Hi, one of our fixture customers machines aluminium castings and wants a pneumatic swing clamp: the arm turns in over the casting, then pulls straight down. It's the 32 mm bore size, double-acting, with 26 mm total stroke and a 90 degree swing, clockwise while clamping, seen from above. At least the last 10 mm must be straight, because castings vary 3 mm either way in height. Count on 2,000 a year at a middle-of-the-market price.

It stands on a flat plate, on four M6 screws in a 44 mm square, with nothing below the plate. The base gets a 60 mm square, air fittings aside. The clamping point is 50 mm from the cylinder's centre, and the arm stops 5 degrees short of the flange's centre line, repeating within 1.5 degrees each way. Work faces sit 50 to 62 mm above the plate, so the height must adjust, and they mustn't be marked. Nothing may stand over 140 mm high with the arm up, or sweep outside a 70 mm radius. People lift these plates by hand with many clamps on, so keep each under 900 g.

Air is normally 5 bar, but it must work from 1.5 to 10 and pass proof at 15. I need 180 N on the work at 5 bar, and speeds up to 200 mm/s. There's one 5/2 valve with two hoses per clamp: G1/8 ports, on the side away from the work. Expect coolant and chips. Someone will leave a spanner in the arm's way at 10 bar, and that shouldn't wreck it. We're a turning and milling shop with three-axis mills and no rotary axis, and there's no money for casting, forging or extrusion dies.

---

**What the air does to the clamp**

With a 32 mm bore and a 16 mm rod, the pulling area is π/4 × (32² − 16²) = 603 mm². That gives 302 N at 5 bar and 603 N at 10 bar. Pushing, 804 mm² gives 804 N at 10 bar. Three cases size the parts:

- Clamping at 10 bar: 603 N at 50 mm bends the rod with 30 N m.
- The arm blocked in mid-swing at 10 bar, which loads the turning mechanism.
- 15 bar proof pressure on the body and cover.

**1. Turn the arm from inside the rod**

One valve and two hoses rule out a separate swing drive, so the stroke must make the turn. One way is a groove in the outside of the rod with a follower in the nose. The rod seal must then stay above the groove when the rod is up, at least 31 mm above the end of the bore. Here it starts 11 mm above. The extra 20 mm, less 5.5 mm because the cover needs no cam boss, would take the height from 126 to 140.5 mm, just over the limit.

So a fixed cam shaft stands in the rear cover and reaches into a 10.5 mm hollow in the rod. Apart from that 5.5 mm for its boss, it uses length that the piston and rod need anyway.

**2. Share the stroke: 12 mm straight, 14 mm turning**

The work is met in the middle of the straight part. A casting 3 mm high or low still leaves 3 mm of straight travel at either end. The turn starts and ends over 2.5 mm blends, and between them runs at 90 / 11.5 = 7.8° per mm. At 200 mm/s the arm reaches 27 rad/s in 12.5 ms. With about 2.2 × 10⁻⁴ kg m² that takes 0.5 N m.

**3. Two balls in two tracks**

Blocked between the blends while pushing at 10 bar, the cam sees 804 N / 0.137 rad/mm = 5.9 N m. Shared by two 5 mm balls at 5.75 mm radius, and bearing 38° from the track's floor, that is about 1,060 N on each. I estimate 4.2 GPa of contact pressure, about what hard steel bears at rest. A single ball would carry double, and pressure grows with the cube root of force, so it would reach 5.3 GPa. It would also push the piston sideways. Opposed balls cancel that.

In the blends the arm turns less per mm, so blocking it there costs more. Halfway through one, the cam sees 804 / 0.068 = 11.8 N m and each ball about 1,790 N, or 5.0 GPa, which is too much. In the model the cam is still pinned solid: before release it needs an overload detent, in a rear cover with a thicker boss, that lets it turn at about 3 N m, six times what starting the arm takes and half the 5.9 N m in the sums below, and catches again only at the set angle. Its springs and catch are still to be worked out, and so is the boss, which may add at most 14 mm to the height. The clamp bolt must grow by as much as the boss, or it no longer reaches work at 50 mm. The pin now also keeps the cam from being pushed out of the cover. Without it, something else must hold 3,000 N mm × 0.137 rad/mm = 410 N when the arm is blocked while closing. Please don't order the series until a clamp with this detent has survived a spanner at both ends of its swing at 10 bar.

Each track is a pointed arch that runs into flat flanks at 45°. The quarter turn tilts the track 45° each way from its middle, so these flanks never undercut. A three-axis mill cuts each track in one clamping. The cam is 16MnCr5, case-hardened. Its 6.4 mm core sees 16 × 5,900 / (π × 6.4³) = 115 MPa, and twice that halfway through a blend.

**4. Back each ball with a hard seat**

The blocked arm drives each ball outward with 1,060 × cos 38° = 830 N. A C45 piston shouldn't take that on a ball's small contact, so each ball lies in a cup in a 100Cr6 seat. The seat is pressed onto a shoulder with retaining compound. Over about 120 mm² of joint the load is 7 MPa, or 12 MPa with the arm blocked halfway through a blend, and the compound holds 22. A set screw would need adjusting and could work loose. The wear ring covers the seats.

**5. Guide the rod at both ends**

A bronze bush in the nose and an acetal wear ring on the piston share the bending. With a tall casting they are 33 mm apart, so each carries 603 × 50 / 33 = 914 N at 10 bar. That is 5.7 MPa on the bush and 4.1 MPa on the ring.

The piston seal is squeezed only 0.3 mm. The pull at 1.5 bar is just 90 N, and I estimate that the swing needs 80.

**6. Key the arm, and clamp it on the rod's face**

A round joint held by friction would lose its angle whenever the arm came off. Two flats on the rod's end key the arm instead, in a pocket 3.5 mm deep. An M8 screw at 25 N m clamps with 25 / (0.18 × 0.008) = 17 kN, and bending would open the joint only below about 13 kN. A torque wrench can leave a quarter less preload, which uses up that margin, and settling takes more. Before release a higher torque must be worked out, for which a 12.9 screw has room. The rod sees 111 MPa at the flats. The C45 arm sees about 115 MPa through its screw hole.

**7. Put the air ways in an aluminium body**

The body holds about 100 cm³ of metal. In steel it would add 0.5 kg and bring the clamp to 1.2 kg. In 6061-T6 the whole is about 0.7 kg.

Both ports are on the side away from the work. The release port opens through a 3 mm drilling into the room behind the piston. The clamp port feeds a 4.3 mm drilling up the 9 mm wall to an undercut at the top of the bore. The price is two places with only about 1 mm of wall: between the clamp port's drill and the rear chamber, and between each port and the mounting hole beside it.

**8. Let one hole set the clamping angle**

The cam is cross-pinned in the rear cover, and the angle of that pin hole sets the arm's 5°. Another angle changes only this hole. With the arm blocked between the blends, the pin's worst shear plane carries about 0.5 kN of its 3.16 kN; halfway through a blend, 0.9 kN.

**9. Adjust at the tip**

An M8 bolt with a lock nut sets the height. A replaceable TPU tip snaps into its head.

**Making 2,000 a year without dies**

- Body: sawn square bar, turned from both ends, milled, drilled, tapped, hard-anodised.
- Rear cover: turned, counterbored, cross-drilled in a jig, anodised.
- Cam: turned, ball-milled, hardened. The foot is ground and the tracks are polished, since grinding them needs a rotary axis. Balls are graded in 0.01 mm steps to suit.
- Piston rod: turned in one piece with its piston, milled, induction-hardened, ground, hard-chromed.
- Ball seats: turned, hardened through, ground, cups lapped.
- Arm: milled from flat bar, blackened.
- Bolt and tip: turned.

Bought: balls, seals, O-rings, bush, wear ring, cam pin, screws, washer and nut. There is no cabling.

**Assembly and service**

1. Press the plug and bush into the body, then fit the rod seal.
2. Seal and pin the cam in the cover, and fit the cover's O-ring.
3. Slide the rod over the greased cam. Drop in each ball and press its seat home.
4. Fit the wear ring and piston seal, and push this cartridge into the body from the flange end.
5. Tighten the six cover screws to 1.2 N m.
6. Fit the arm, holding it while its screw is tightened so that the cam takes no torque.
7. Fit the bolt, nut and tip. Cycle and leak-test.

For new seals, take the clamp off the plate, remove the arm and draw the cartridge. The seats are bonded, so worn balls mean a new piston rod assembly.

**Check against the brief**

| Target | Verdict |
|---|---|
| 26 mm stroke, 90° clockwise | Met |
| 10 mm straight | Met: 12 mm |
| M6 on a 44 mm square, G1/8 ports | Met |
| Nothing below the plate | Met: cover and cam end 0.2 mm inside the mounting face |
| 60 mm square base | Met: 54 mm |
| 140 mm high | Met with the cam pinned: 126 mm with the bolt set 8 mm in. To be checked again with the detent |
| 70 mm sweep | Met: under 60 mm |
| Work at 50 to 62 mm | Met: 49 to 64 mm in the middle of the straight part |
| Angle within 1.5° | Met when new with the cam pinned: about 0.7° of play each way, and up to 0.6° more at the flats, depending on how the arm was fitted. To be checked again with the detent |
| 900 g | Met by estimate with the cam pinned: 700 g, which leaves 200 g for the detent and its boss |
| 180 N at 5 bar | To be tested: seals leave 271 N, guide friction of 0.12 leaves 199 N with a tall casting |
| Works at 1.5 bar | To be tested: 90 N against an estimated 80 |
| 200 mm/s | To be tested |
| 15 bar proof | To be tested, above all the 1 mm walls. The cover screws take 214 N each |
| Blocked arm at 10 bar | Not met near the ends of the swing, where the tracks are overloaded (see 3). To be tested: no reserve in the tracks when opening, and a spanner caught under the raised arm, with the guides only 16 mm apart, puts up to 603 × 50 / 16 = 1.9 kN on each |
| No marks on the work | To be tested: 603 N on the tip's 6 mm flat is 21 MPa |
| Coolant and chips | To be tested: the rod has a wiper, but the blackened arm needs an oil film |
| Middle price | Not costed: before release, work out the cost at 2,000 a year, with the detent and the bought-in hardening, grinding, lapping and coating, and compare it with market prices |

There is no position sensor and no cushion. The closing arm can pinch, so the valve must close it only behind the machine's shut door or on a two-hand control. If the air fails, the clamp lets go, so the machine must stop cutting when the pressure drops.

design.py (build123d, millimetres) builds the pieces and their assembly, and ends with product, the parts list, where each made piece names the folder of its shop programs. Its other words: bodies: what moves as one, the first standing still; joins: how the copies of a body hold; joints: a tree, each at 0 in the pose drawn; after: joints that move first; holds_by: the pair that keeps a setting, or hand, or load; flexible: thin and springy; stops: copies that meet at the end of a range; followers: pushed along until they touch; order: each copy with the way it comes from, and how far; show: about six seconds of the product at work; stands: false if it is held, hung or bolted down; mounted: what a wall, door or bench holds; comes_out: pulls right out; pushed: stays until it is moved on; carries: the load of its use; yearly: how many are made in a year; spec: the ratings, loads, sizes and flows of such a product; drives: what moves each axis; tools: tool points with their payload; tolerances: datums, sizes and fits that matter, by piece.

FILE: design.py
"""Pneumatic swing clamp cylinder: 32 mm bore, 26 mm stroke, 90 degree right-hand swing.

Pieces are built along z, the rod's axis, with +y toward the clamping point. Body, cover and cam
count z from the mounting face, the piston rod from its rear face, the arm from its underside.
The cam's x points to the middle of its first track's quarter turn.
"""
import math

from build123d import *


# Ratings
BORE = 32  # H8, fine-bored and hard-anodised
ROD = 16
CLAMP_STROKE, SWING_STROKE = 12, 14  # straight next to the work, then turning
STROKE = CLAMP_STROKE + SWING_STROKE
SWING = 90  # clockwise while clamping, seen from the arm
WORK_BAR, MOST_BAR, PROOF_BAR = 5, 10, 15
PULL_AREA = math.pi / 4 * (BORE**2 - ROD**2)

# Edges and fits
EDGE = 0.3  # broken edges
CHAMFER = 0.5
LEAD = 1  # length of the lead-in for a seal or a bush
LEAD_RISE = LEAD * math.tan(math.radians(20))
SLIP = 0.03  # play of a located part, off the shaft

# Body
FLANGE, FLANGE_T, FLANGE_CORNER = 54, 22, 2.5
BARREL_D, BODY_L = 50, 73
MOUNT_PITCH, MOUNT_D, MOUNT_SINK = 44, 6.6, 7  # for four M6 fixture screws, ISO 273
RECESS_D = 49
RECESS_Z = 5.5
MOUTH_D, MOUTH_Z, MOUTH_CONE = 33, 14.5, 2  # wider than the bore, so the piston seal passes the port unhurt
UNDERCUT_D, UNDERCUT_W = 41, 3  # leads the clamping air round the piston
THROAT_D, THROAT_L = 17, 1  # the bush's shoulder
GLAND_D, GLAND_W, LIP_D = 22, 3.5, 19  # the rod seal's groove

# Air ways
PORT_D, PORT_PITCH, PORT_DRILL = 9.728, 0.907, 8.8  # G1/8, ISO 228
PORT_X, PORT_Z = 12.7, 13.5  # both on the side away from the work
PORT_THREAD, PORT_DEPTH = 10.2, 11.6  # to the tap's tip: 8.4 of full thread behind its lead of two pitches, where ISO 16030 asks 7.4
RELEASE_D, RELEASE_DEPTH = 3, 19  # from the release port into the mouth
PASSAGE_D = 4.3  # the thinnest drill that reaches the nose
PASSAGE_X, PASSAGE_Y = PORT_X, -16  # from the clamp port to the undercut
PLUG_D, PLUG_SEAT_D, PLUG_SEAT_L = 4.5, 4.47, 4  # a pressed ball shuts the passage under the cover

# Rear cover
SUNK = 0.2  # cover and cam foot lie this far under the mounting face
COVER_D = RECESS_D - 0.2
SCREW_COUNT, SCREW_CIRCLE, SCREW_START = 6, 40, 30
SCREW_D, SCREW_HEAD_D, SCREW_HEAD_H, SCREW_KEY = 3, 5.5, 3, 2.5  # ISO 4762 M3
SCREW_BORE_D, SCREW_SEAT_Z = 6.2, 3.5
SCREW_L, SCREW_CLEAR_D = 10, 3.4
SCREW_DRILL, SCREW_THREAD, SCREW_DEPTH = 2.5, 9, 11  # in the body
SPIGOT_D, SPIGOT_Z = MOUTH_D - 0.05, 9.5
BOSS_D, BOSS_Z = 21, 15  # holds the cam pin and stops the piston
CORD, CORD_DEPTH, CORD_W = 1.5, 1.2, 2  # static O-rings and their grooves, squeezed 20%
COVER_RING_D, COVER_RING_Z = 30, 7.5

# Cam shaft
FOOT_D = 16
FOOT_Z, NECK_D, NECK_Z, STEM_D = 7.5, 13, 14.5, 10
CAM_RING_D, CAM_RING_Z = 13, 4
RELIEF_W, RELIEF_DEPTH = 2, 0.3  # run-out for the grinding wheel
PIN_D, PIN_WALL, PIN_CHAMFER, PIN_SLOT = 3, 0.6, 0.6, 0.36  # ISO 8752, sold 0.3 to 0.5 over its drilled hole
CAM_PIN_L, CAM_PIN_Z = 20, 11.5
BALL_D, BALL_COUNT, TRACK_R = 5, 2, 5.75  # the balls are graded in steps of 0.01 to suit the gauged cam and piston
ARCH_R, CONTACT = 2.75, 38  # a track is a gothic arch; the ball bears on it this many degrees from the floor, 1 mm inside the rim
FLANK, FLANK_L = 45, 1.55  # from this angle on, flat flanks fall away from the ball, so the rim carries nothing
TRACK_PLAY = 0.06  # to each side; with the cup's, the arm has 0.7 degrees each way
BLEND = 2.5  # stroke over which the swing starts, and over which it ends
TRACK_SPARE, TIP_SPARE = 2, 4  # track beyond the ball's two end places

# Piston rod and ball seats
PISTON_D, PISTON_L = BORE - 0.3, 15
STOP_D, STOP_H = 24, 1  # meets the end of the bore and leaves the air a gap
ROD_D = ROD - 0.06  # 16 f7 once it is chromed
WEAR_D, WEAR_W = 29, 7  # the wear ring's groove
SEAL_D, SEAL_W, SEAL_Z = 24, 3.4, 9.5  # the piston seal's groove
SEAL_T, SEAL_SQUEEZE = 2.8, 0.3  # 7% of the seal's section: light, so that the rod swings from 1.5 bar
HOLLOW_D = 10.5  # breathes into the rear chamber along the stem
FOLLOWER_Z = 5  # the balls and their seats lie under the wear ring
POCKET_D = BALL_D + 0.2  # its round floor opens only 4.7 wide into the hollow, so the ball stays when the cam is drawn
SEAT_D, SEAT_DRILL, SEAT_GRIP = 6.5, 6.3, 0.03  # the seat is ground h6, and pressed in with retaining compound
SEAT_BAND = 0.02  # its hole is reamed this much over at most, so that every seat is tight
SEAT_MOUTH_D, SEAT_MOUTH_R = 6.9, 14  # its lead-in
SEAT_R, SEAT_L = TRACK_R + 1, 7.4  # it stands on a shoulder this far from the axis, and ends just under the wear ring
SEAT_NOSE_D, SEAT_NOSE_L, REAM_SHORT = 6.2, 0.6, 0.5  # its nose passes the end of the reamed length
CUP_R = BALL_D / 2 + 0.02  # the seat's cup takes all of the ball's load
BUSH_D, BUSH_L, BUSH_GRIP = 18, 10, 0.04  # ISO 3547, sold this much over its H7 seat
END_D, END_L = 15, 5.5  # the rod's end pilots the arm, and passes inside the rod seal's lips
FLATS, FLAT_RUN_OUT = 13, 3  # two flats on it key the arm
END_PLAY = 0.08  # of end and flats in the arm's milled pocket, off the rod
ROOT_ROUND = 0.5  # where the rod leaves the piston
ROD_LEAD_L = 1.5  # leads the rod through its seal
ROD_THREAD, ROD_DRILL_DEPTH = 17, 20

# Arm, bolt and tip
M8, M8_PITCH, M8_DRILL, M8_CLEAR_D = 8, 1.25, 6.8, 9
ARM_Z = 77  # the arm's underside when retracted
ARM_SET = 5  # degrees from the flange's centre line at which the arm clamps; the cover's pin hole sets it
ARM_W, ARM_T, ARM_TIP_T = 19, 18, 13.5
ARM_BACK, ARM_KNEE, ARM_FRONT, REACH = 11, 35, 59, 50  # from the rod's axis
ARM_EDGE = 0.4
ARM_SEAT_DEPTH, ARM_SEAT_ROUND = 3.5, 3.5  # a pocket for the rod's end; the screw clamps its floor on the rod with 17 kN, and 10 bar pries with 13
ARM_BORE_D, ARM_BORE_DEPTH = 14, 10.2  # sinks the screw and its washer
ARM_SCREW_L, ARM_SCREW_HEAD_D, ARM_SCREW_HEAD_H, ARM_SCREW_KEY = 20, 13, 8, 6  # ISO 4762 M8, 12.9
WASHER_D, WASHER_BORE, WASHER_T = 12.7, 8.1, 2  # DIN 7980 M8
NUT_AF, NUT_H, NUT_TURN = 13, 6.8, -13  # ISO 4032 M8, and the angle at which it locks
BOLT_AF, BOLT_HEAD_H, BOLT_TURN = 12, 5, 1
COLLAR_D, COLLAR_H = 10.5, 1
BOLT_OUT = 17  # from the arm to the bolt's head
BOLT_L, BOLT_NECK_D, BOLT_NECK_L = 32, 6.4, 2
BOLT_OFF = 24  # unscrewed this far it is free; at work it is set from 7 out, with one diameter engaged, to 8 in
TIP_D, TIP_H, TIP_ROUND = 10, 4, 2
SOCKET_D, SOCKET_DEPTH = 5, 4  # in the bolt's head
CATCH_D, CATCH_Z, CATCH_W = 5.8, 2.2, 1.3  # the socket's groove
PEG_L, PEG_END_D, BARB_D, BARB_LAND = 3.5, 4.6, 5.6, 0.4  # the tip's peg, whose barb springs into that groove

# Places that follow from the sizes
BORE_END_Z = BOSS_Z + PISTON_L + STOP_H + STROKE
GLAND_Z = BORE_END_Z + BUSH_L + THROAT_L
PASSAGE_Z = BORE_END_Z - 1.5
BALL_Z = BOSS_Z + FOLLOWER_Z
CAM_SET = ARM_SET + SWING / 2
CAM_TIP_Z = BALL_Z + STROKE + TIP_SPARE
HOLLOW_DEPTH = CAM_TIP_Z - BOSS_Z + 1
ROD_L = ARM_Z + ARM_SEAT_DEPTH - BOSS_Z
ROD_RUN_Z = ROD_L - END_L - ROD_LEAD_L
WASHER_Z = ARM_T - ARM_BORE_DEPTH
CUP_DEPTH = TRACK_R + BALL_D / 2 - SEAT_R
ARCH_OUT = (ARCH_R - BALL_D / 2) * math.cos(math.radians(CONTACT))
ARCH_ACROSS = TRACK_PLAY - (ARCH_R - BALL_D / 2) * math.sin(math.radians(CONTACT))
ARM_BOLT_T = ARM_T - (ARM_T - ARM_TIP_T) * (REACH - ARM_KNEE) / (ARM_FRONT - ARM_KNEE)

ON_BASE = (Align.CENTER, Align.CENTER, Align.MIN)


def swing_at(lift):
    """The cam's law: degrees of swing at this lift from the clamped end."""
    s = min(max(lift - CLAMP_STROKE, 0), SWING_STROKE)
    rate = SWING / (SWING_STROKE - BLEND)
    if s < BLEND:
        return rate * s**2 / (2 * BLEND)
    if s > SWING_STROKE - BLEND:
        return SWING - rate * (SWING_STROKE - s) ** 2 / (2 * BLEND)
    return rate * (s - BLEND / 2)


def track_point(lift):
    """The centre of the first ball on the cam at this lift."""
    turn = math.radians(swing_at(lift) - SWING / 2)
    return Vector(TRACK_R * math.cos(turn), TRACK_R * math.sin(turn), BALL_Z + lift)


def flank_point(angle, run=0, radius=ARCH_R):
    """Outward and across from the ball's centre: the track's arch at this angle from its floor, and `run` further along its tangent."""
    cos, sin = math.cos(math.radians(angle)), math.sin(math.radians(angle))
    return ARCH_OUT - radius * cos + run * sin, ARCH_ACROSS + radius * sin + run * cos


def floor_angle(radius=ARCH_R):
    """The angle at which the two arcs of the arch meet."""
    return math.degrees(math.asin(-ARCH_ACROSS / radius))


def point_length(d):
    """The length of a 118 degree drill's point."""
    return d / 2 / math.tan(math.radians(59))


def half_section(*points):
    """A closed outline of (radius, z) points, to revolve about z."""
    with BuildSketch(Plane.XZ, mode=Mode.PRIVATE) as section:
        with BuildLine():
            Polyline(*points, close=True)
        make_face()
    return section.sketch


def drilled(d, depth, sink=0, drill=0, drill_depth=0):
    """A blind hole from z = 0 upward, with its countersink and drill point; drill: the core hole beyond a thread."""
    mouth = [(sink / 2, 0), (d / 2, (sink - d) / 2)] if sink else [(d / 2, 0)]
    core = [(drill / 2, depth), (drill / 2, drill_depth)] if drill else []
    with BuildPart(mode=Mode.PRIVATE) as hole:
        revolve(half_section((0, 0), *mouth, (d / 2, depth), *core, (0, (drill_depth or depth) + point_length(drill or d))), Axis.Z)
    return hole.part


def circles(part, radius, z):
    """The part's round edges of this radius at this height."""
    return part.edges().filter_by(GeomType.CIRCLE).filter_by(lambda e: abs(e.radius - radius) < 1e-4 and abs(e.arc_center.Z - z) < 1e-4)


def make_body():
    port = drilled(PORT_D, PORT_THREAD, PORT_D + 2 * EDGE, PORT_DRILL, PORT_DEPTH)
    release = drilled(RELEASE_D, RELEASE_DEPTH)
    screw_hole = drilled(SCREW_D, SCREW_THREAD, SCREW_D + EDGE, SCREW_DRILL, SCREW_DEPTH)
    passage = drilled(PLUG_SEAT_D, PLUG_SEAT_L, PLUG_SEAT_D + 2 * EDGE, PASSAGE_D, PASSAGE_Z - RECESS_Z)
    with BuildPart() as body:
        with BuildSketch():  # flange
            Rectangle(FLANGE, FLANGE)
            chamfer(vertices(), FLANGE_CORNER)
        extrude(amount=FLANGE_T)
        chamfer(body.edges().group_by(Axis.Z)[0], EDGE)
        Cylinder(BARREL_D / 2, BODY_L, align=ON_BASE)  # barrel
        chamfer(circles(body, BARREL_D / 2, BODY_L), CHAMFER)
        revolve(half_section(
            (0, 0), (RECESS_D / 2 + EDGE, 0), (RECESS_D / 2, EDGE), (RECESS_D / 2, RECESS_Z),  # cover recess
            (MOUTH_D / 2 + LEAD_RISE, RECESS_Z), (MOUTH_D / 2, RECESS_Z + LEAD), (MOUTH_D / 2, MOUTH_Z),  # mouth
            (BORE / 2, MOUTH_Z + MOUTH_CONE), (BORE / 2, BORE_END_Z),  # bore
            (BUSH_D / 2 + LEAD_RISE, BORE_END_Z), (BUSH_D / 2, BORE_END_Z + LEAD), (BUSH_D / 2, BORE_END_Z + BUSH_L),  # bush seat
            (THROAT_D / 2, BORE_END_Z + BUSH_L), (THROAT_D / 2, GLAND_Z), (LIP_D / 2, GLAND_Z),
            (LIP_D / 2, BODY_L - CHAMFER), (LIP_D / 2 + CHAMFER, BODY_L), (0, BODY_L)), Axis.Z, mode=Mode.SUBTRACT)
        with Locations((0, 0, BORE_END_Z - UNDERCUT_W)):  # undercut
            Cylinder(UNDERCUT_D / 2, UNDERCUT_W, align=ON_BASE, mode=Mode.SUBTRACT)
        with Locations((0, 0, GLAND_Z)):  # rod seal groove
            Cylinder(GLAND_D / 2, GLAND_W, align=ON_BASE, mode=Mode.SUBTRACT)
        with Locations(Plane.YX), GridLocations(MOUNT_PITCH, MOUNT_PITCH, 2, 2):
            CounterSinkHole(MOUNT_D / 2, MOUNT_SINK / 2, FLANGE_T, 90)
        with Locations((0, 0, RECESS_Z)), PolarLocations(SCREW_CIRCLE / 2, SCREW_COUNT, SCREW_START):
            add(screw_hole, mode=Mode.SUBTRACT)
        with Locations((PASSAGE_X, PASSAGE_Y, RECESS_Z)):
            add(passage, mode=Mode.SUBTRACT)
        clamp_port, release_port = (Location((x, -FLANGE / 2, PORT_Z), (-90, 0, 0)) for x in (PORT_X, -PORT_X))
        with Locations(clamp_port, release_port):
            add(port, mode=Mode.SUBTRACT)
        with Locations(release_port):
            add(release, mode=Mode.SUBTRACT)
    return body.part


def cord_groove(bore, z):
    """The section of an O-ring's groove in a spigot that fits this bore."""
    inner, low, high = bore / 2 - CORD_DEPTH, z - CORD_W / 2, z + CORD_W / 2
    return half_section((inner, low), (bore / 2, low), (bore / 2, high), (inner, high))


def make_rear_cover():
    with BuildPart() as cover:
        revolve(half_section(
            (FOOT_D / 2 + EDGE, SUNK), (COVER_D / 2 - EDGE, SUNK), (COVER_D / 2, SUNK + EDGE),  # plate
            (COVER_D / 2, RECESS_Z - CHAMFER), (COVER_D / 2 - CHAMFER, RECESS_Z),
            (SPIGOT_D / 2, RECESS_Z), (SPIGOT_D / 2, SPIGOT_Z - EDGE), (SPIGOT_D / 2 - EDGE, SPIGOT_Z),  # spigot
            (BOSS_D / 2, SPIGOT_Z), (BOSS_D / 2, BOSS_Z - EDGE), (BOSS_D / 2 - EDGE, BOSS_Z),  # boss
            (NECK_D / 2, BOSS_Z), (NECK_D / 2, FOOT_Z + EDGE), (NECK_D / 2 + EDGE, FOOT_Z),  # the cam's stepped seat
            (FOOT_D / 2, FOOT_Z), (FOOT_D / 2, SUNK + EDGE * math.sqrt(3))), Axis.Z)
        revolve(cord_groove(MOUTH_D, COVER_RING_Z), Axis.Z, mode=Mode.SUBTRACT)
        with Locations(Plane.YX.offset(-SUNK)), PolarLocations(SCREW_CIRCLE / 2, SCREW_COUNT, 90 - SCREW_START):
            CounterBoreHole(SCREW_CLEAR_D / 2, SCREW_BORE_D / 2, SCREW_SEAT_Z - SUNK, RECESS_Z)
        with Locations(Rot(0, 0, CAM_SET) * Location((0, 0, CAM_PIN_Z), (0, 90, 0))):  # cam pin
            Cylinder(PIN_D / 2, BOSS_D + 1, mode=Mode.SUBTRACT)
    return cover.part


def track_plane(lift):
    """The plane across the first track at this lift: x points outward, z along the track."""
    centre = track_point(lift)
    return Plane(centre, x_dir=(centre.X, centre.Y, 0), z_dir=track_point(lift + 0.001) - track_point(lift - 0.001))


def track_section(whole=True):
    """A track's section, or its half on one side: arch, flat flank, and out of the stem."""
    floor, knee, rim = flank_point(floor_angle()), flank_point(FLANK), flank_point(FLANK, FLANK_L)
    with BuildSketch(mode=Mode.PRIVATE) as section:
        with BuildLine():
            ThreePointArc(floor, flank_point(CONTACT), knee)
            Polyline(knee, rim, (0, rim[1]), (0, 0))
            if whole:
                mirror(about=Plane.XZ)
            else:
                Line((0, 0), floor)
        make_face()
    return section.sketch


def ball_track():
    """One track: from its round end straight, a quarter turn, and straight out through the tip."""
    section, end = track_section(), track_plane(-TRACK_SPARE)
    steps = 2 * (TRACK_SPARE + STROKE + TIP_SPARE + 1)
    with BuildPart(mode=Mode.PRIVATE) as track:
        loft([track_plane(k / 2 - TRACK_SPARE) * section for k in range(steps + 1)])
        revolve(end * track_section(whole=False), Axis(end.origin, -end.x_dir), 180)
    return track.part


def make_cam_shaft():
    foot, neck, stem = (FOOT_D - SLIP) / 2, (NECK_D - SLIP) / 2, STEM_D / 2
    track = ball_track()
    with BuildPart() as cam:
        revolve(half_section(
            (0, SUNK), (foot - EDGE, SUNK), (foot, SUNK + EDGE), (foot, FOOT_Z - CHAMFER), (foot - CHAMFER, FOOT_Z),  # foot
            (neck - RELIEF_DEPTH, FOOT_Z), (neck - RELIEF_DEPTH, FOOT_Z + RELIEF_W), (neck, FOOT_Z + RELIEF_W),
            (neck, NECK_Z - CHAMFER), (neck - CHAMFER, NECK_Z),  # neck
            (stem, NECK_Z), (stem, CAM_TIP_Z - CHAMFER), (stem - CHAMFER, CAM_TIP_Z), (0, CAM_TIP_Z)), Axis.Z)  # stem
        revolve(cord_groove(FOOT_D, CAM_RING_Z), Axis.Z, mode=Mode.SUBTRACT)
        with PolarLocations(0, BALL_COUNT):  # ball tracks
            add(track, mode=Mode.SUBTRACT)
        with Locations(Location((0, 0, CAM_PIN_Z), (0, 90, 0))):  # cam pin
            Cylinder(PIN_D / 2, FOOT_D, mode=Mode.SUBTRACT)
    return cam.part


def seat_hole():
    """The room for a ball and its seat, along z from the rod's axis."""
    lead = point_length(SEAT_MOUTH_D - SEAT_D)
    with BuildPart(mode=Mode.PRIVATE) as hole:
        revolve(half_section(
            (0, TRACK_R), (POCKET_D / 2, TRACK_R), (POCKET_D / 2, SEAT_R), (SEAT_DRILL / 2, SEAT_R),  # pocket and shoulder
            (SEAT_DRILL / 2, SEAT_R + REAM_SHORT), (SEAT_D / 2, SEAT_R + REAM_SHORT), (SEAT_D / 2, SEAT_MOUTH_R - lead),  # reamed length
            (SEAT_MOUTH_D / 2, SEAT_MOUTH_R), (SEAT_MOUTH_D / 2, BORE / 2), (0, BORE / 2)), Axis.Z)
        with Locations((0, 0, TRACK_R)):
            Sphere(POCKET_D / 2, arc_size2=0, align=(Align.CENTER, Align.CENTER, Align.MAX))
    return hole.part


def make_piston_rod():
    piston, rod, end, root = PISTON_D / 2, ROD_D / 2, (END_D - END_PLAY) / 2, PISTON_L + STOP_H
    wear_low, wear_high = FOLLOWER_Z - WEAR_W / 2, FOLLOWER_Z + WEAR_W / 2
    hollow = drilled(HOLLOW_D, HOLLOW_DEPTH, HOLLOW_D + 2 * CHAMFER)
    screw_hole = drilled(M8, ROD_THREAD, M8 + 2 * EDGE, M8_DRILL, ROD_DRILL_DEPTH)
    ball_hole = seat_hole()
    with BuildPart() as piston_rod:
        revolve(half_section(
            (0, 0), (piston - CHAMFER, 0), (piston, CHAMFER),
            (piston, wear_low), (WEAR_D / 2, wear_low), (WEAR_D / 2, wear_high), (piston, wear_high),  # wear ring groove
            (piston, SEAL_Z), (SEAL_D / 2, SEAL_Z), (SEAL_D / 2, SEAL_Z + SEAL_W), (piston, SEAL_Z + SEAL_W),  # seal groove
            (piston, PISTON_L - LEAD), (piston - LEAD_RISE, PISTON_L), (STOP_D / 2, PISTON_L), (STOP_D / 2, root),  # stop
            (rod - RELIEF_DEPTH, root), (rod - RELIEF_DEPTH, root + RELIEF_W - CHAMFER), (rod, root + RELIEF_W), (rod, ROD_RUN_Z),  # rod
            (end, ROD_L - END_L), (end, ROD_L - EDGE), (end - EDGE, ROD_L), (0, ROD_L)), Axis.Z)  # lead-in and end
        fillet(circles(piston_rod, rod - RELIEF_DEPTH, root), ROOT_ROUND)
        with BuildSketch(Plane.YZ):  # flats, with their round run-outs
            with Locations((0, ROD_L)), GridLocations(FLATS - END_PLAY + 2 * FLAT_RUN_OUT, 0, 2, 1):
                SlotCenterToCenter(2 * ARM_SEAT_DEPTH, 2 * FLAT_RUN_OUT, rotation=90)
        extrude(amount=rod, both=True, mode=Mode.SUBTRACT)
        add(hollow, mode=Mode.SUBTRACT)
        with Locations(Plane.YX.offset(-ROD_L)):
            add(screw_hole, mode=Mode.SUBTRACT)
        with PolarLocations(0, BALL_COUNT), Locations(Location((0, 0, FOLLOWER_Z), (0, 90, 0))):
            add(ball_hole, mode=Mode.SUBTRACT)
    return piston_rod.part


def make_ball_seat():  # z counts from its nose
    outer, nose = (SEAT_D + SEAT_GRIP) / 2, SEAT_NOSE_D / 2
    with BuildPart() as seat:
        revolve(half_section(
            (0, 0), (nose, 0), (nose, SEAT_NOSE_L), (outer, 2 * SEAT_NOSE_L),  # nose and lead-in
            (outer, SEAT_L - EDGE), (outer - EDGE, SEAT_L), (0, SEAT_L)), Axis.Z)
        with Locations((0, 0, CUP_DEPTH - CUP_R)):
            Sphere(CUP_R, mode=Mode.SUBTRACT)
    return seat.part


def arm_side():
    """The arm seen from its side, sketched with its length along x."""
    with BuildSketch(mode=Mode.PRIVATE) as side:
        Polygon((-ARM_BACK, 0), (ARM_FRONT, 0), (ARM_FRONT, ARM_TIP_T), (ARM_KNEE, ARM_T), (-ARM_BACK, ARM_T), align=None)
        chamfer(side.vertices().filter_by(lambda v: v.X != ARM_KNEE), ARM_EDGE)
    return side.sketch


def make_arm():
    side = arm_side()
    with BuildPart() as arm:
        extrude(Plane.YZ * side, amount=ARM_W / 2, both=True)
        chamfer(arm.edges().group_by(Axis.X)[0] + arm.edges().group_by(Axis.X)[-1], ARM_EDGE)
        with BuildSketch():  # pocket for the rod's end
            RectangleRounded(END_D, FLATS, ARM_SEAT_ROUND)
        extrude(amount=ARM_SEAT_DEPTH, mode=Mode.SUBTRACT)
        chamfer(arm.faces().sort_by(Axis.Z)[0].inner_wires()[0].edges(), CHAMFER)
        with Locations((0, 0, ARM_T)):  # arm screw
            CounterBoreHole(M8_CLEAR_D / 2, ARM_BORE_D / 2, ARM_BORE_DEPTH, ARM_T)
        chamfer(circles(arm, ARM_BORE_D / 2, ARM_T), EDGE)
        with Locations(Location((0, REACH, 0), (180, 0, 0))):  # clamp bolt
            CounterSinkHole(M8 / 2, M8 / 2 + EDGE, ARM_T, 90)
    return arm.part


def make_clamp_bolt():
    """The shank points to +z from the head's underside."""
    corner, top = BOLT_AF / math.sqrt(3), -BOLT_HEAD_H - COLLAR_H
    drop = (corner - BOLT_AF / 2) * math.tan(math.radians(30))
    socket = drilled(SOCKET_D, SOCKET_DEPTH, SOCKET_D + 2 * EDGE)
    with BuildPart() as bolt:
        revolve(half_section(
            (0, top), (COLLAR_D / 2, top), (COLLAR_D / 2, -BOLT_HEAD_H),  # collar under the tip
            (BOLT_AF / 2, -BOLT_HEAD_H), (corner, drop - BOLT_HEAD_H), (corner, -drop), (BOLT_AF / 2, 0),  # head
            (BOLT_NECK_D / 2, 0), (BOLT_NECK_D / 2, BOLT_NECK_L), (M8 / 2, BOLT_NECK_L),  # thread relief
            (M8 / 2, BOLT_L - 1), (M8 / 2 - 1, BOLT_L), (0, BOLT_L)), Axis.Z)
        with BuildSketch(Plane.XY.offset(top)):
            RegularPolygon(BOLT_AF / 2, 6, major_radius=False)
        extrude(amount=BOLT_L - top, mode=Mode.INTERSECT)
        with Locations((0, 0, top)):
            add(socket, mode=Mode.SUBTRACT)
        with Locations((0, 0, top + CATCH_Z)):  # groove for the tip's barb
            Cylinder(CATCH_D / 2, CATCH_W, align=ON_BASE, mode=Mode.SUBTRACT)
    return bolt.part


def make_soft_tip():
    with BuildPart() as tip:
        with BuildSketch():
            Circle(TIP_D / 2)
        extrude(amount=-TIP_H)
        fillet(circles(tip, TIP_D / 2, -TIP_H), TIP_ROUND)
        revolve(half_section(  # barbed peg
            (0, 0), (SOCKET_D / 2, 0), (SOCKET_D / 2, CATCH_Z), (BARB_D / 2, CATCH_Z), (BARB_D / 2, CATCH_Z + BARB_LAND),
            (PEG_END_D / 2, PEG_L), (0, PEG_L)), Axis.Z)
    return tip.part


# Bought parts


def cap_screw(d, length, head_d, head_h, key):
    with BuildPart() as screw:
        Cylinder(head_d / 2, head_h, align=ON_BASE)
        chamfer(circles(screw, head_d / 2, head_h), d / 10)
        with BuildSketch():
            Circle(d / 2)
        extrude(amount=-length)
        chamfer(circles(screw, d / 2, -length), d / 10)
        with BuildSketch(Plane.XY.offset(head_h)):
            RegularPolygon(key / 2, 6, major_radius=False)
        extrude(amount=-0.6 * head_h, mode=Mode.SUBTRACT)
    return screw.part


def make_cover_screw():
    return cap_screw(SCREW_D, SCREW_L, SCREW_HEAD_D, SCREW_HEAD_H, SCREW_KEY)


def make_arm_screw():
    return cap_screw(M8, ARM_SCREW_L, ARM_SCREW_HEAD_D, ARM_SCREW_HEAD_H, ARM_SCREW_KEY)


def make_spring_washer():  # pressed flat
    with BuildPart() as washer:
        Cylinder(WASHER_D / 2, WASHER_T, align=ON_BASE)
        Hole(WASHER_BORE / 2)
        with Locations(Location((WASHER_D / 2, 0, WASHER_T / 2), (30, 0, 0))):
            Box(WASHER_D / 2, EDGE, 4 * WASHER_T, mode=Mode.SUBTRACT)
    return washer.part


def make_lock_nut():
    corner = NUT_AF / math.sqrt(3)
    drop = (corner - NUT_AF / 2) * 0.8
    with BuildPart() as nut:
        revolve(half_section(
            (M8 / 2 + EDGE, 0), (NUT_AF / 2, 0), (corner, drop), (corner, NUT_H - drop), (NUT_AF / 2, NUT_H),
            (M8 / 2 + EDGE, NUT_H), (M8 / 2, NUT_H - EDGE), (M8 / 2, EDGE)), Axis.Z)
        with BuildSketch():
            RegularPolygon(NUT_AF / 2, 6, major_radius=False)
        extrude(amount=NUT_H, mode=Mode.INTERSECT)
    return nut.part


def make_cam_pin():  # a slotted spring pin as it sits in its hole, from z = 0 downward
    with BuildPart() as pin:
        with Locations((0, 0, -CAM_PIN_L / 2)):
            Cylinder(PIN_D / 2, CAM_PIN_L)
            chamfer(pin.edges().filter_by(GeomType.CIRCLE), PIN_CHAMFER, PIN_WALL / 2)
            Cylinder(PIN_D / 2 - PIN_WALL, CAM_PIN_L, mode=Mode.SUBTRACT)
        with Locations((0, -PIN_D / 2, -CAM_PIN_L / 2)):
            Box(PIN_SLOT, PIN_D, CAM_PIN_L, mode=Mode.SUBTRACT)
    return pin.part


def ball(d):
    with BuildPart() as sphere:
        Sphere(d / 2)
    return sphere.part


def make_follower_ball():
    return ball(BALL_D)


def make_passage_plug():
    return ball(PLUG_D)


def o_ring(bore):
    with BuildPart() as ring:
        Torus((bore + CORD) / 2, CORD / 2)
    return ring.part


def make_cover_o_ring():
    return o_ring(COVER_RING_D)


def make_cam_o_ring():
    return o_ring(CAM_RING_D)


def make_piston_seal():  # an oval ring that seals both ways, drawn as large as it is before the bore squeezes it
    with BuildPart() as seal:
        with BuildSketch(Plane.XZ):
            with Locations(((BORE + SEAL_D) / 4, 0)):
                SlotOverall((BORE - SEAL_D) / 2 + SEAL_SQUEEZE, SEAL_T)
        revolve(axis=Axis.Z)
    return seal.part


def make_rod_seal():  # its lips open toward the pressure at z = 0, and the wiper stands outward
    rod, gland, middle = ROD / 2, GLAND_D / 2, (ROD + GLAND_D) / 4
    with BuildPart() as seal:
        revolve(half_section(
            (gland - 0.2, GLAND_W), (gland - 0.2, 2), (gland + 0.2, 0.6), (gland - 0.5, 0.3),  # outer lip
            (middle + 0.2, 1.8), (middle - 0.2, 1.8), (rod + 0.5, 0.3), (rod - 0.25, 0.6), (rod + 0.2, 2),  # inner lip
            (rod + 0.2, GLAND_W), (rod - 0.2, GLAND_W + 1.3), (rod + 0.3, GLAND_W + 1.5), (rod + 1.2, GLAND_W)), Axis.Z)  # wiper
    return seal.part


def make_wear_ring():  # split, so that it springs into its groove
    with BuildPart() as ring:
        Cylinder((BORE - 0.05) / 2, WEAR_W - 0.1)
        Hole(WEAR_D / 2)
        with Locations(Location((0, -BORE / 2, 0), (0, 45, 0))):
            Box(1, BORE - WEAR_D + 2, 3 * WEAR_W, mode=Mode.SUBTRACT)
    return ring.part


def make_rod_bush():
    with BuildPart() as bush:
        Cylinder((BUSH_D + BUSH_GRIP) / 2, BUSH_L, align=ON_BASE)
        Hole(ROD / 2)
        chamfer(bush.edges().filter_by(GeomType.CIRCLE), 0.2)
        with Locations((BUSH_D / 2, 0, 0)):  # its joint, away from the loaded sides
            Box(BUSH_D, 0.2, BUSH_L, align=ON_BASE, mode=Mode.SUBTRACT)
    return bush.part


AXIS_Z = FLANGE / 2
ON_BODY = Location(Plane((0, 0, AXIS_Z), x_dir=(-1, 0, 0), z_dir=(0, 1, 0)))
ON_CAM = ON_BODY * Rot(0, 0, CAM_SET)
ON_PISTON = ON_BODY * Pos(0, 0, BOSS_Z) * Rot(0, 0, ARM_SET)
ON_ARM = ON_PISTON * Pos(0, 0, ARM_Z - BOSS_Z)
ON_BOLT = ON_ARM * Pos(0, REACH, -BOLT_OUT)
ON_TIP = ON_BOLT * Pos(0, 0, -BOLT_HEAD_H - COLLAR_H)

if __name__ == "__main__":
    cover_screw, follower_ball, ball_seat = make_cover_screw(), make_follower_ball(), make_ball_seat()
    assembly = Compound(children=[
        ON_BODY * make_body(),  # Body-1
        ON_BODY * Pos(PASSAGE_X, PASSAGE_Y, RECESS_Z + PLUG_D / 2) * make_passage_plug(),  # Passage plug-1
        ON_BODY * Pos(0, 0, BORE_END_Z) * make_rod_bush(),  # Rod bush-1
        ON_BODY * Pos(0, 0, GLAND_Z) * make_rod_seal(),  # Rod seal-1
        ON_BODY * make_rear_cover(),  # Rear cover-1
        ON_BODY * Pos(0, 0, COVER_RING_Z) * make_cover_o_ring(),  # Cover O-ring-1
        *[ON_BODY * at * Pos(0, 0, SCREW_SEAT_Z) * Rot(180, 0, 0) * cover_screw for at in PolarLocations(SCREW_CIRCLE / 2, SCREW_COUNT, SCREW_START)],  # Cover screw
        ON_CAM * make_cam_shaft(),  # Cam shaft-1
        ON_CAM * Pos(0, 0, CAM_RING_Z) * make_cam_o_ring(),  # Cam O-ring-1
        ON_CAM * Pos(CAM_PIN_L / 2, 0, CAM_PIN_Z) * Rot(0, 90, 0) * make_cam_pin(),  # Cam pin-1
        ON_PISTON * make_piston_rod(),  # Piston rod-1
        *[ON_PISTON * at * Pos(0, 0, FOLLOWER_Z) * follower_ball for at in PolarLocations(TRACK_R, BALL_COUNT)],  # Follower ball
        *[ON_PISTON * at * Pos(0, 0, FOLLOWER_Z) * Rot(0, 90, 0) * ball_seat for at in PolarLocations(SEAT_R, BALL_COUNT)],  # Ball seat
        ON_PISTON * Pos(0, 0, FOLLOWER_Z) * make_wear_ring(),  # Wear ring-1
        ON_PISTON * Pos(0, 0, SEAL_Z + SEAL_W / 2) * make_piston_seal(),  # Piston seal-1
        ON_ARM * make_arm(),  # Arm-1
        ON_ARM * Pos(0, 0, WASHER_Z) * make_spring_washer(),  # Spring washer-1
        ON_ARM * Pos(0, 0, WASHER_Z + WASHER_T) * make_arm_screw(),  # Arm screw-1
        ON_BOLT * Rot(0, 0, BOLT_TURN) * make_clamp_bolt(),  # Clamp bolt-1
        ON_ARM * Pos(0, REACH, -NUT_H) * Rot(0, 0, NUT_TURN) * make_lock_nut(),  # Lock nut-1
        ON_TIP * make_soft_tip(),  # Soft tip-1
    ])


def spot(place, x=0, y=0, z=0):
    """A point of a placed piece, in the product's frame."""
    return [round(v, 3) for v in (place * Pos(x, y, z)).position]


def sideways(place, side=1):
    """The x axis of a placed piece, or its opposite, in the product's frame."""
    return [round(side * v, 5) for v in place.x_axis.direction]


OUT, BACK = [0, 1, 0], [0, -1, 0]
COVER_SCREWS = [f"Cover screw-{k + 1}" for k in range(SCREW_COUNT)]
TIP_POINT = spot(ON_TIP, z=-TIP_H)
PULL, MOST_PULL = round(PULL_AREA * WORK_BAR / 10), round(PULL_AREA * MOST_BAR / 10)
TURN_PER_MM = 360 / M8_PITCH
NUT_RUN = (BOLT_OUT - NUT_H) * TURN_PER_MM  # degrees from the arm to the bolt's head

product = {
    "name": "Pneumatic swing clamp cylinder, 32 mm bore, 90 degrees",
    "yearly": 2000,
    "pieces": {
        "Body": {"folder": "body", "material": "aluminium 6061-T6", "finish": "#dcddd5 matt hard-anodised aluminium"},
        "Rear cover": {"folder": "rear_cover", "material": "aluminium 6061-T6", "finish": "#e4e6ea bright anodised aluminium"},
        "Cam shaft": {"folder": "cam_shaft", "material": "case-hardening steel 16MnCr5", "finish": "blackened steel"},
        "Piston rod": {"folder": "piston_rod", "material": "steel C45", "finish": "chrome"},
        "Ball seat": {"folder": "ball_seat", "material": "bearing steel 100Cr6", "finish": "ground steel"},
        "Arm": {"folder": "arm", "material": "steel C45", "finish": "blackened steel",
                "threads": [{"male": False, "d": M8, "pitch": M8_PITCH, "from": [0, REACH, 0], "to": [0, REACH, ARM_BOLT_T]}]},
        "Clamp bolt": {"folder": "clamp_bolt", "material": "stainless steel 303", "finish": "stainless steel",
                       "threads": [{"male": True, "d": M8, "pitch": M8_PITCH, "from": [0, 0, BOLT_NECK_L], "to": [0, 0, BOLT_L]}]},
        "Soft tip": {"folder": "soft_tip", "material": "TPU", "finish": "#deded4 plastic"},  # 55 Shore D
        "Cover screw": {"bought": "ISO4762 M3x10", "finish": "stainless steel"},
        "Arm screw": {"bought": "ISO4762 M8x20", "finish": "blackened steel"},
        "Spring washer": {"bought": "spring lock washer M8, DIN 7980, square section, 8.1 x 12.7 x 2", "material": "spring steel", "finish": "zinc steel", "grams": 1},
        "Lock nut": {"bought": "ISO4032 M8", "finish": "stainless steel"},
        "Cam pin": {"bought": "slotted spring pin ISO 8752 3 x 20, heavy duty, 6.32 kN", "material": "spring steel", "finish": "oiled spring steel", "grams": 0.7},
        "Follower ball": {"bought": "BALL 5"},
        "Passage plug": {"bought": "BALL 4.5"},
        "Cover O-ring": {"bought": "ORING 30x1.5", "material": "rubber NBR"},
        "Cam O-ring": {"bought": "ORING 13x1.5", "material": "rubber NBR"},
        "Piston seal": {"bought": "pneumatic piston seal 32 x 24 x 2.8, double-acting, NBR, 16 bar", "material": "rubber NBR", "finish": "black rubber", "grams": 1.2},
        "Rod seal": {"bought": "pneumatic rod seal with wiper lip 16 x 22 x 4.7, NBR, 16 bar", "material": "rubber NBR", "finish": "black rubber", "grams": 0.6},
        "Wear ring": {"bought": "split piston wear ring 32 x 29 x 6.9, acetal", "material": "acetal (POM)", "finish": "white plastic", "grams": 1.4, "flexible": True},
        "Rod bush": {"bought": "wrapped bronze bush 16 x 18 x 10, ISO 3547", "material": "phosphor bronze", "finish": "bronze", "grams": 4.6},
    },
    "bodies": {
        "frame": ["Body-1"],
        "piston rings": ["Wear ring-1", "Piston seal-1"],
        "rod": ["Piston rod-1", "Follower ball-1", "Follower ball-2", "Ball seat-1", "Ball seat-2",
                "Arm-1", "Spring washer-1", "Arm screw-1"],  # the balls also turn in their cups
        "bolt": ["Clamp bolt-1", "Soft tip-1"],
        "nut": ["Lock nut-1"],
    },
    "joins": [
        ["Passage plug-1", "Body-1", "press"],
        ["Rod bush-1", "Body-1", "press"],
        ["Cam pin-1", "Rear cover-1", "press"],
        ["Cam pin-1", "Cam shaft-1", "press"],
        ["Ball seat-1", "Piston rod-1", "press"],  # both with oil-tolerant anaerobic retaining compound of 22 MPa
        ["Ball seat-2", "Piston rod-1", "press"],
        ["Soft tip-1", "Clamp bolt-1", "snap"],
    ],
    "joints": [
        {"name": "stroke", "type": "slide", "on": "frame", "moves": "piston rings", "at": spot(ON_BODY, z=BALL_Z), "axis": OUT, "range": [0, STROKE]},
        {"name": "swing", "type": "hinge", "on": "piston rings", "moves": "rod", "at": spot(ON_BODY, z=BALL_Z), "axis": OUT, "range": [0, SWING]},
        {"name": "bolt setting", "type": "screw", "on": "rod", "moves": "bolt", "at": spot(ON_ARM, y=REACH), "axis": OUT, "pitch": M8_PITCH,
         "range": [-BOLT_OFF * TURN_PER_MM, NUT_RUN], "after": {"lock nut": -NUT_RUN},
         "holds_by": ["Lock nut-1", "Arm-1"], "comes_out": True},
        {"name": "lock nut", "type": "screw", "on": "bolt", "moves": "nut", "at": spot(ON_ARM, y=REACH, z=-NUT_H / 2), "axis": OUT, "pitch": M8_PITCH,
         "range": [-NUT_RUN, 0]},
    ],
    "followers": [{"joint": "swing", "between": [f"Follower ball-{k + 1}", "Cam shaft-1"], "pushed": True} for k in range(BALL_COUNT)],
    "stops": [
        {"joint": "stroke", "at": 0, "between": ["Piston rod-1", "Rear cover-1"]},
        {"joint": "stroke", "at": STROKE, "between": ["Piston rod-1", "Body-1"]},
        {"joint": "lock nut", "at": -NUT_RUN, "between": ["Lock nut-1", "Clamp bolt-1"]},
    ],
    # The only supply is air at 1.5 to 10 bar, from the fixture's 5/2 valve; there are no cables, boards or sensors.
    # Clamp port: passage, undercut, rod side. Release port: cross drilling, cover side. The cam takes the swing from the stroke.
    "drives": [{"joint": "stroke", "by": ["Body-1", "Piston seal-1"],
                "rated": PULL, "peak": MOST_PULL, "speed": 200, "brake": False}],  # the pull before friction; it pushes a third more
    "tools": [{"on": "Soft tip-1", "at": TIP_POINT, "payload_kg": 0}],  # it lifts nothing: its load is the work's reaction
    "carries": [{"on": ["Soft tip-1"], "newtons": MOST_PULL, "way": OUT}],
    "order": [
        {"put": ["Body-1"]},
        {"put": ["Passage plug-1"], "from": BACK, "travel": 15},
        {"put": ["Rod bush-1"], "from": BACK, "travel": 70},
        {"put": ["Rod seal-1"], "from": OUT, "travel": 10},
        {"group": "cam", "steps": [
            {"put": ["Cam shaft-1"]},
            {"put": ["Cam O-ring-1"], "from": BACK, "travel": 10},
        ]},
        {"group": "cartridge", "steps": [
            {"put": ["Rear cover-1"]},
            {"put": ["@cam"], "from": BACK, "travel": 55},
            {"put": ["Cam pin-1"], "from": sideways(ON_CAM), "travel": 40},
            {"put": ["Cover O-ring-1"], "from": OUT, "travel": 45},
            {"put": ["Piston rod-1"], "from": OUT, "travel": 40},  # over the greased cam onto the boss, held by its flats with its holes over the tracks
            {"put": ["Follower ball-1"], "from": sideways(ON_PISTON), "travel": 25},  # dry, so that the hole stays clean; the seat's cup brings the grease
            {"put": ["Ball seat-1"], "from": sideways(ON_PISTON), "travel": 20},  # each is pressed onto its shoulder, with the piston in a vee and the compound on the seat only, so that it is wiped outward
            {"put": ["Follower ball-2"], "from": sideways(ON_PISTON, -1), "travel": 25},
            {"put": ["Ball seat-2"], "from": sideways(ON_PISTON, -1), "travel": 20},
            {"put": ["Wear ring-1"], "from": OUT, "travel": 70},
            {"put": ["Piston seal-1"], "from": OUT, "travel": 65},
        ]},
        {"put": ["@cartridge"], "from": BACK, "travel": 90},  # turned so that a flat of the rod faces the port side
        {"put": COVER_SCREWS, "from": BACK, "travel": 20},  # with thread locker, crosswise to 1.2 N m
        {"put": ["Arm-1"], "from": OUT, "travel": 15},
        {"group": "arm screw", "steps": [
            {"put": ["Arm screw-1"]},
            {"put": ["Spring washer-1"], "from": BACK, "travel": 25},
        ]},
        {"put": ["@arm screw"], "from": OUT, "travel": 30},  # with thread locker, to 25 N m, while a spanner holds the arm so that the cam takes no torque
        {"group": "bolt", "steps": [
            {"put": ["Clamp bolt-1"]},
            {"put": ["Soft tip-1"], "from": BACK, "travel": 10},
            {"put": ["Lock nut-1"], "from": OUT, "travel": 30},
        ]},
        {"put": ["@bolt"], "from": BACK, "travel": 22},
    ],
    "show": [
        {"move": {"stroke": CLAMP_STROKE}, "seconds": 0.8, "steady": True},
        {"move": {"stroke": STROKE}, "seconds": 2.5, "steady": True},
        {"move": {"stroke": CLAMP_STROKE}, "seconds": 2.5, "steady": True},
        {"move": {"stroke": 0}, "seconds": 0.8, "steady": True},
    ],
    "tolerances": {"Piston rod": {
        "general": "ISO 2768-mK",
        "features": [{"at": [side * (SEAT_R + SEAT_L / 2), 0, FOLLOWER_Z], "d": SEAT_D, "size": [0, SEAT_BAND], "ra": 0.8} for side in (1, -1)],  # the seats' holes
    }},
    "stands": False,
    "mounted": ["Body-1"],
    "spec": {
        "size": [FLANGE, ARM_Z + ARM_T, None],
        "grams": 700,
        "mates": [["Body-1", "G1/8"], ["Body-1", f"holes {MOUNT_PITCH}"]],
        "work": [{"drive": "stroke", "by": "fluid", "out": "swing", "travel": SWING, "rated": PULL},
                 {"drive": "stroke", "by": "fluid", "out": "stroke", "travel": STROKE, "newtons": 0.9 * PULL, "rated": PULL}],
        "loads": [{"in": "Body-1", "bar": PROOF_BAR}, {"on": "Soft tip-1", "newtons": MOST_PULL, "way": OUT, "at": TIP_POINT}],
        "flows": [
            {"of": "air", "bar": MOST_BAR, "bore": 2.5, "in": spot(ON_BODY, PORT_X, 2 - FLANGE / 2, PORT_Z),  # clamp port to the rod side
             "out": spot(ON_BODY, 0, (BORE + ROD) / 4, BORE_END_Z - STROKE / 2)},
            {"of": "air", "bar": MOST_BAR, "bore": 2.5, "in": spot(ON_BODY, -PORT_X, 2 - FLANGE / 2, PORT_Z),  # release port to the cover side
             "out": spot(ON_BODY, 0, (MOUTH_D + BOSS_D) / 4, CAM_PIN_Z)},
        ],
    },
}
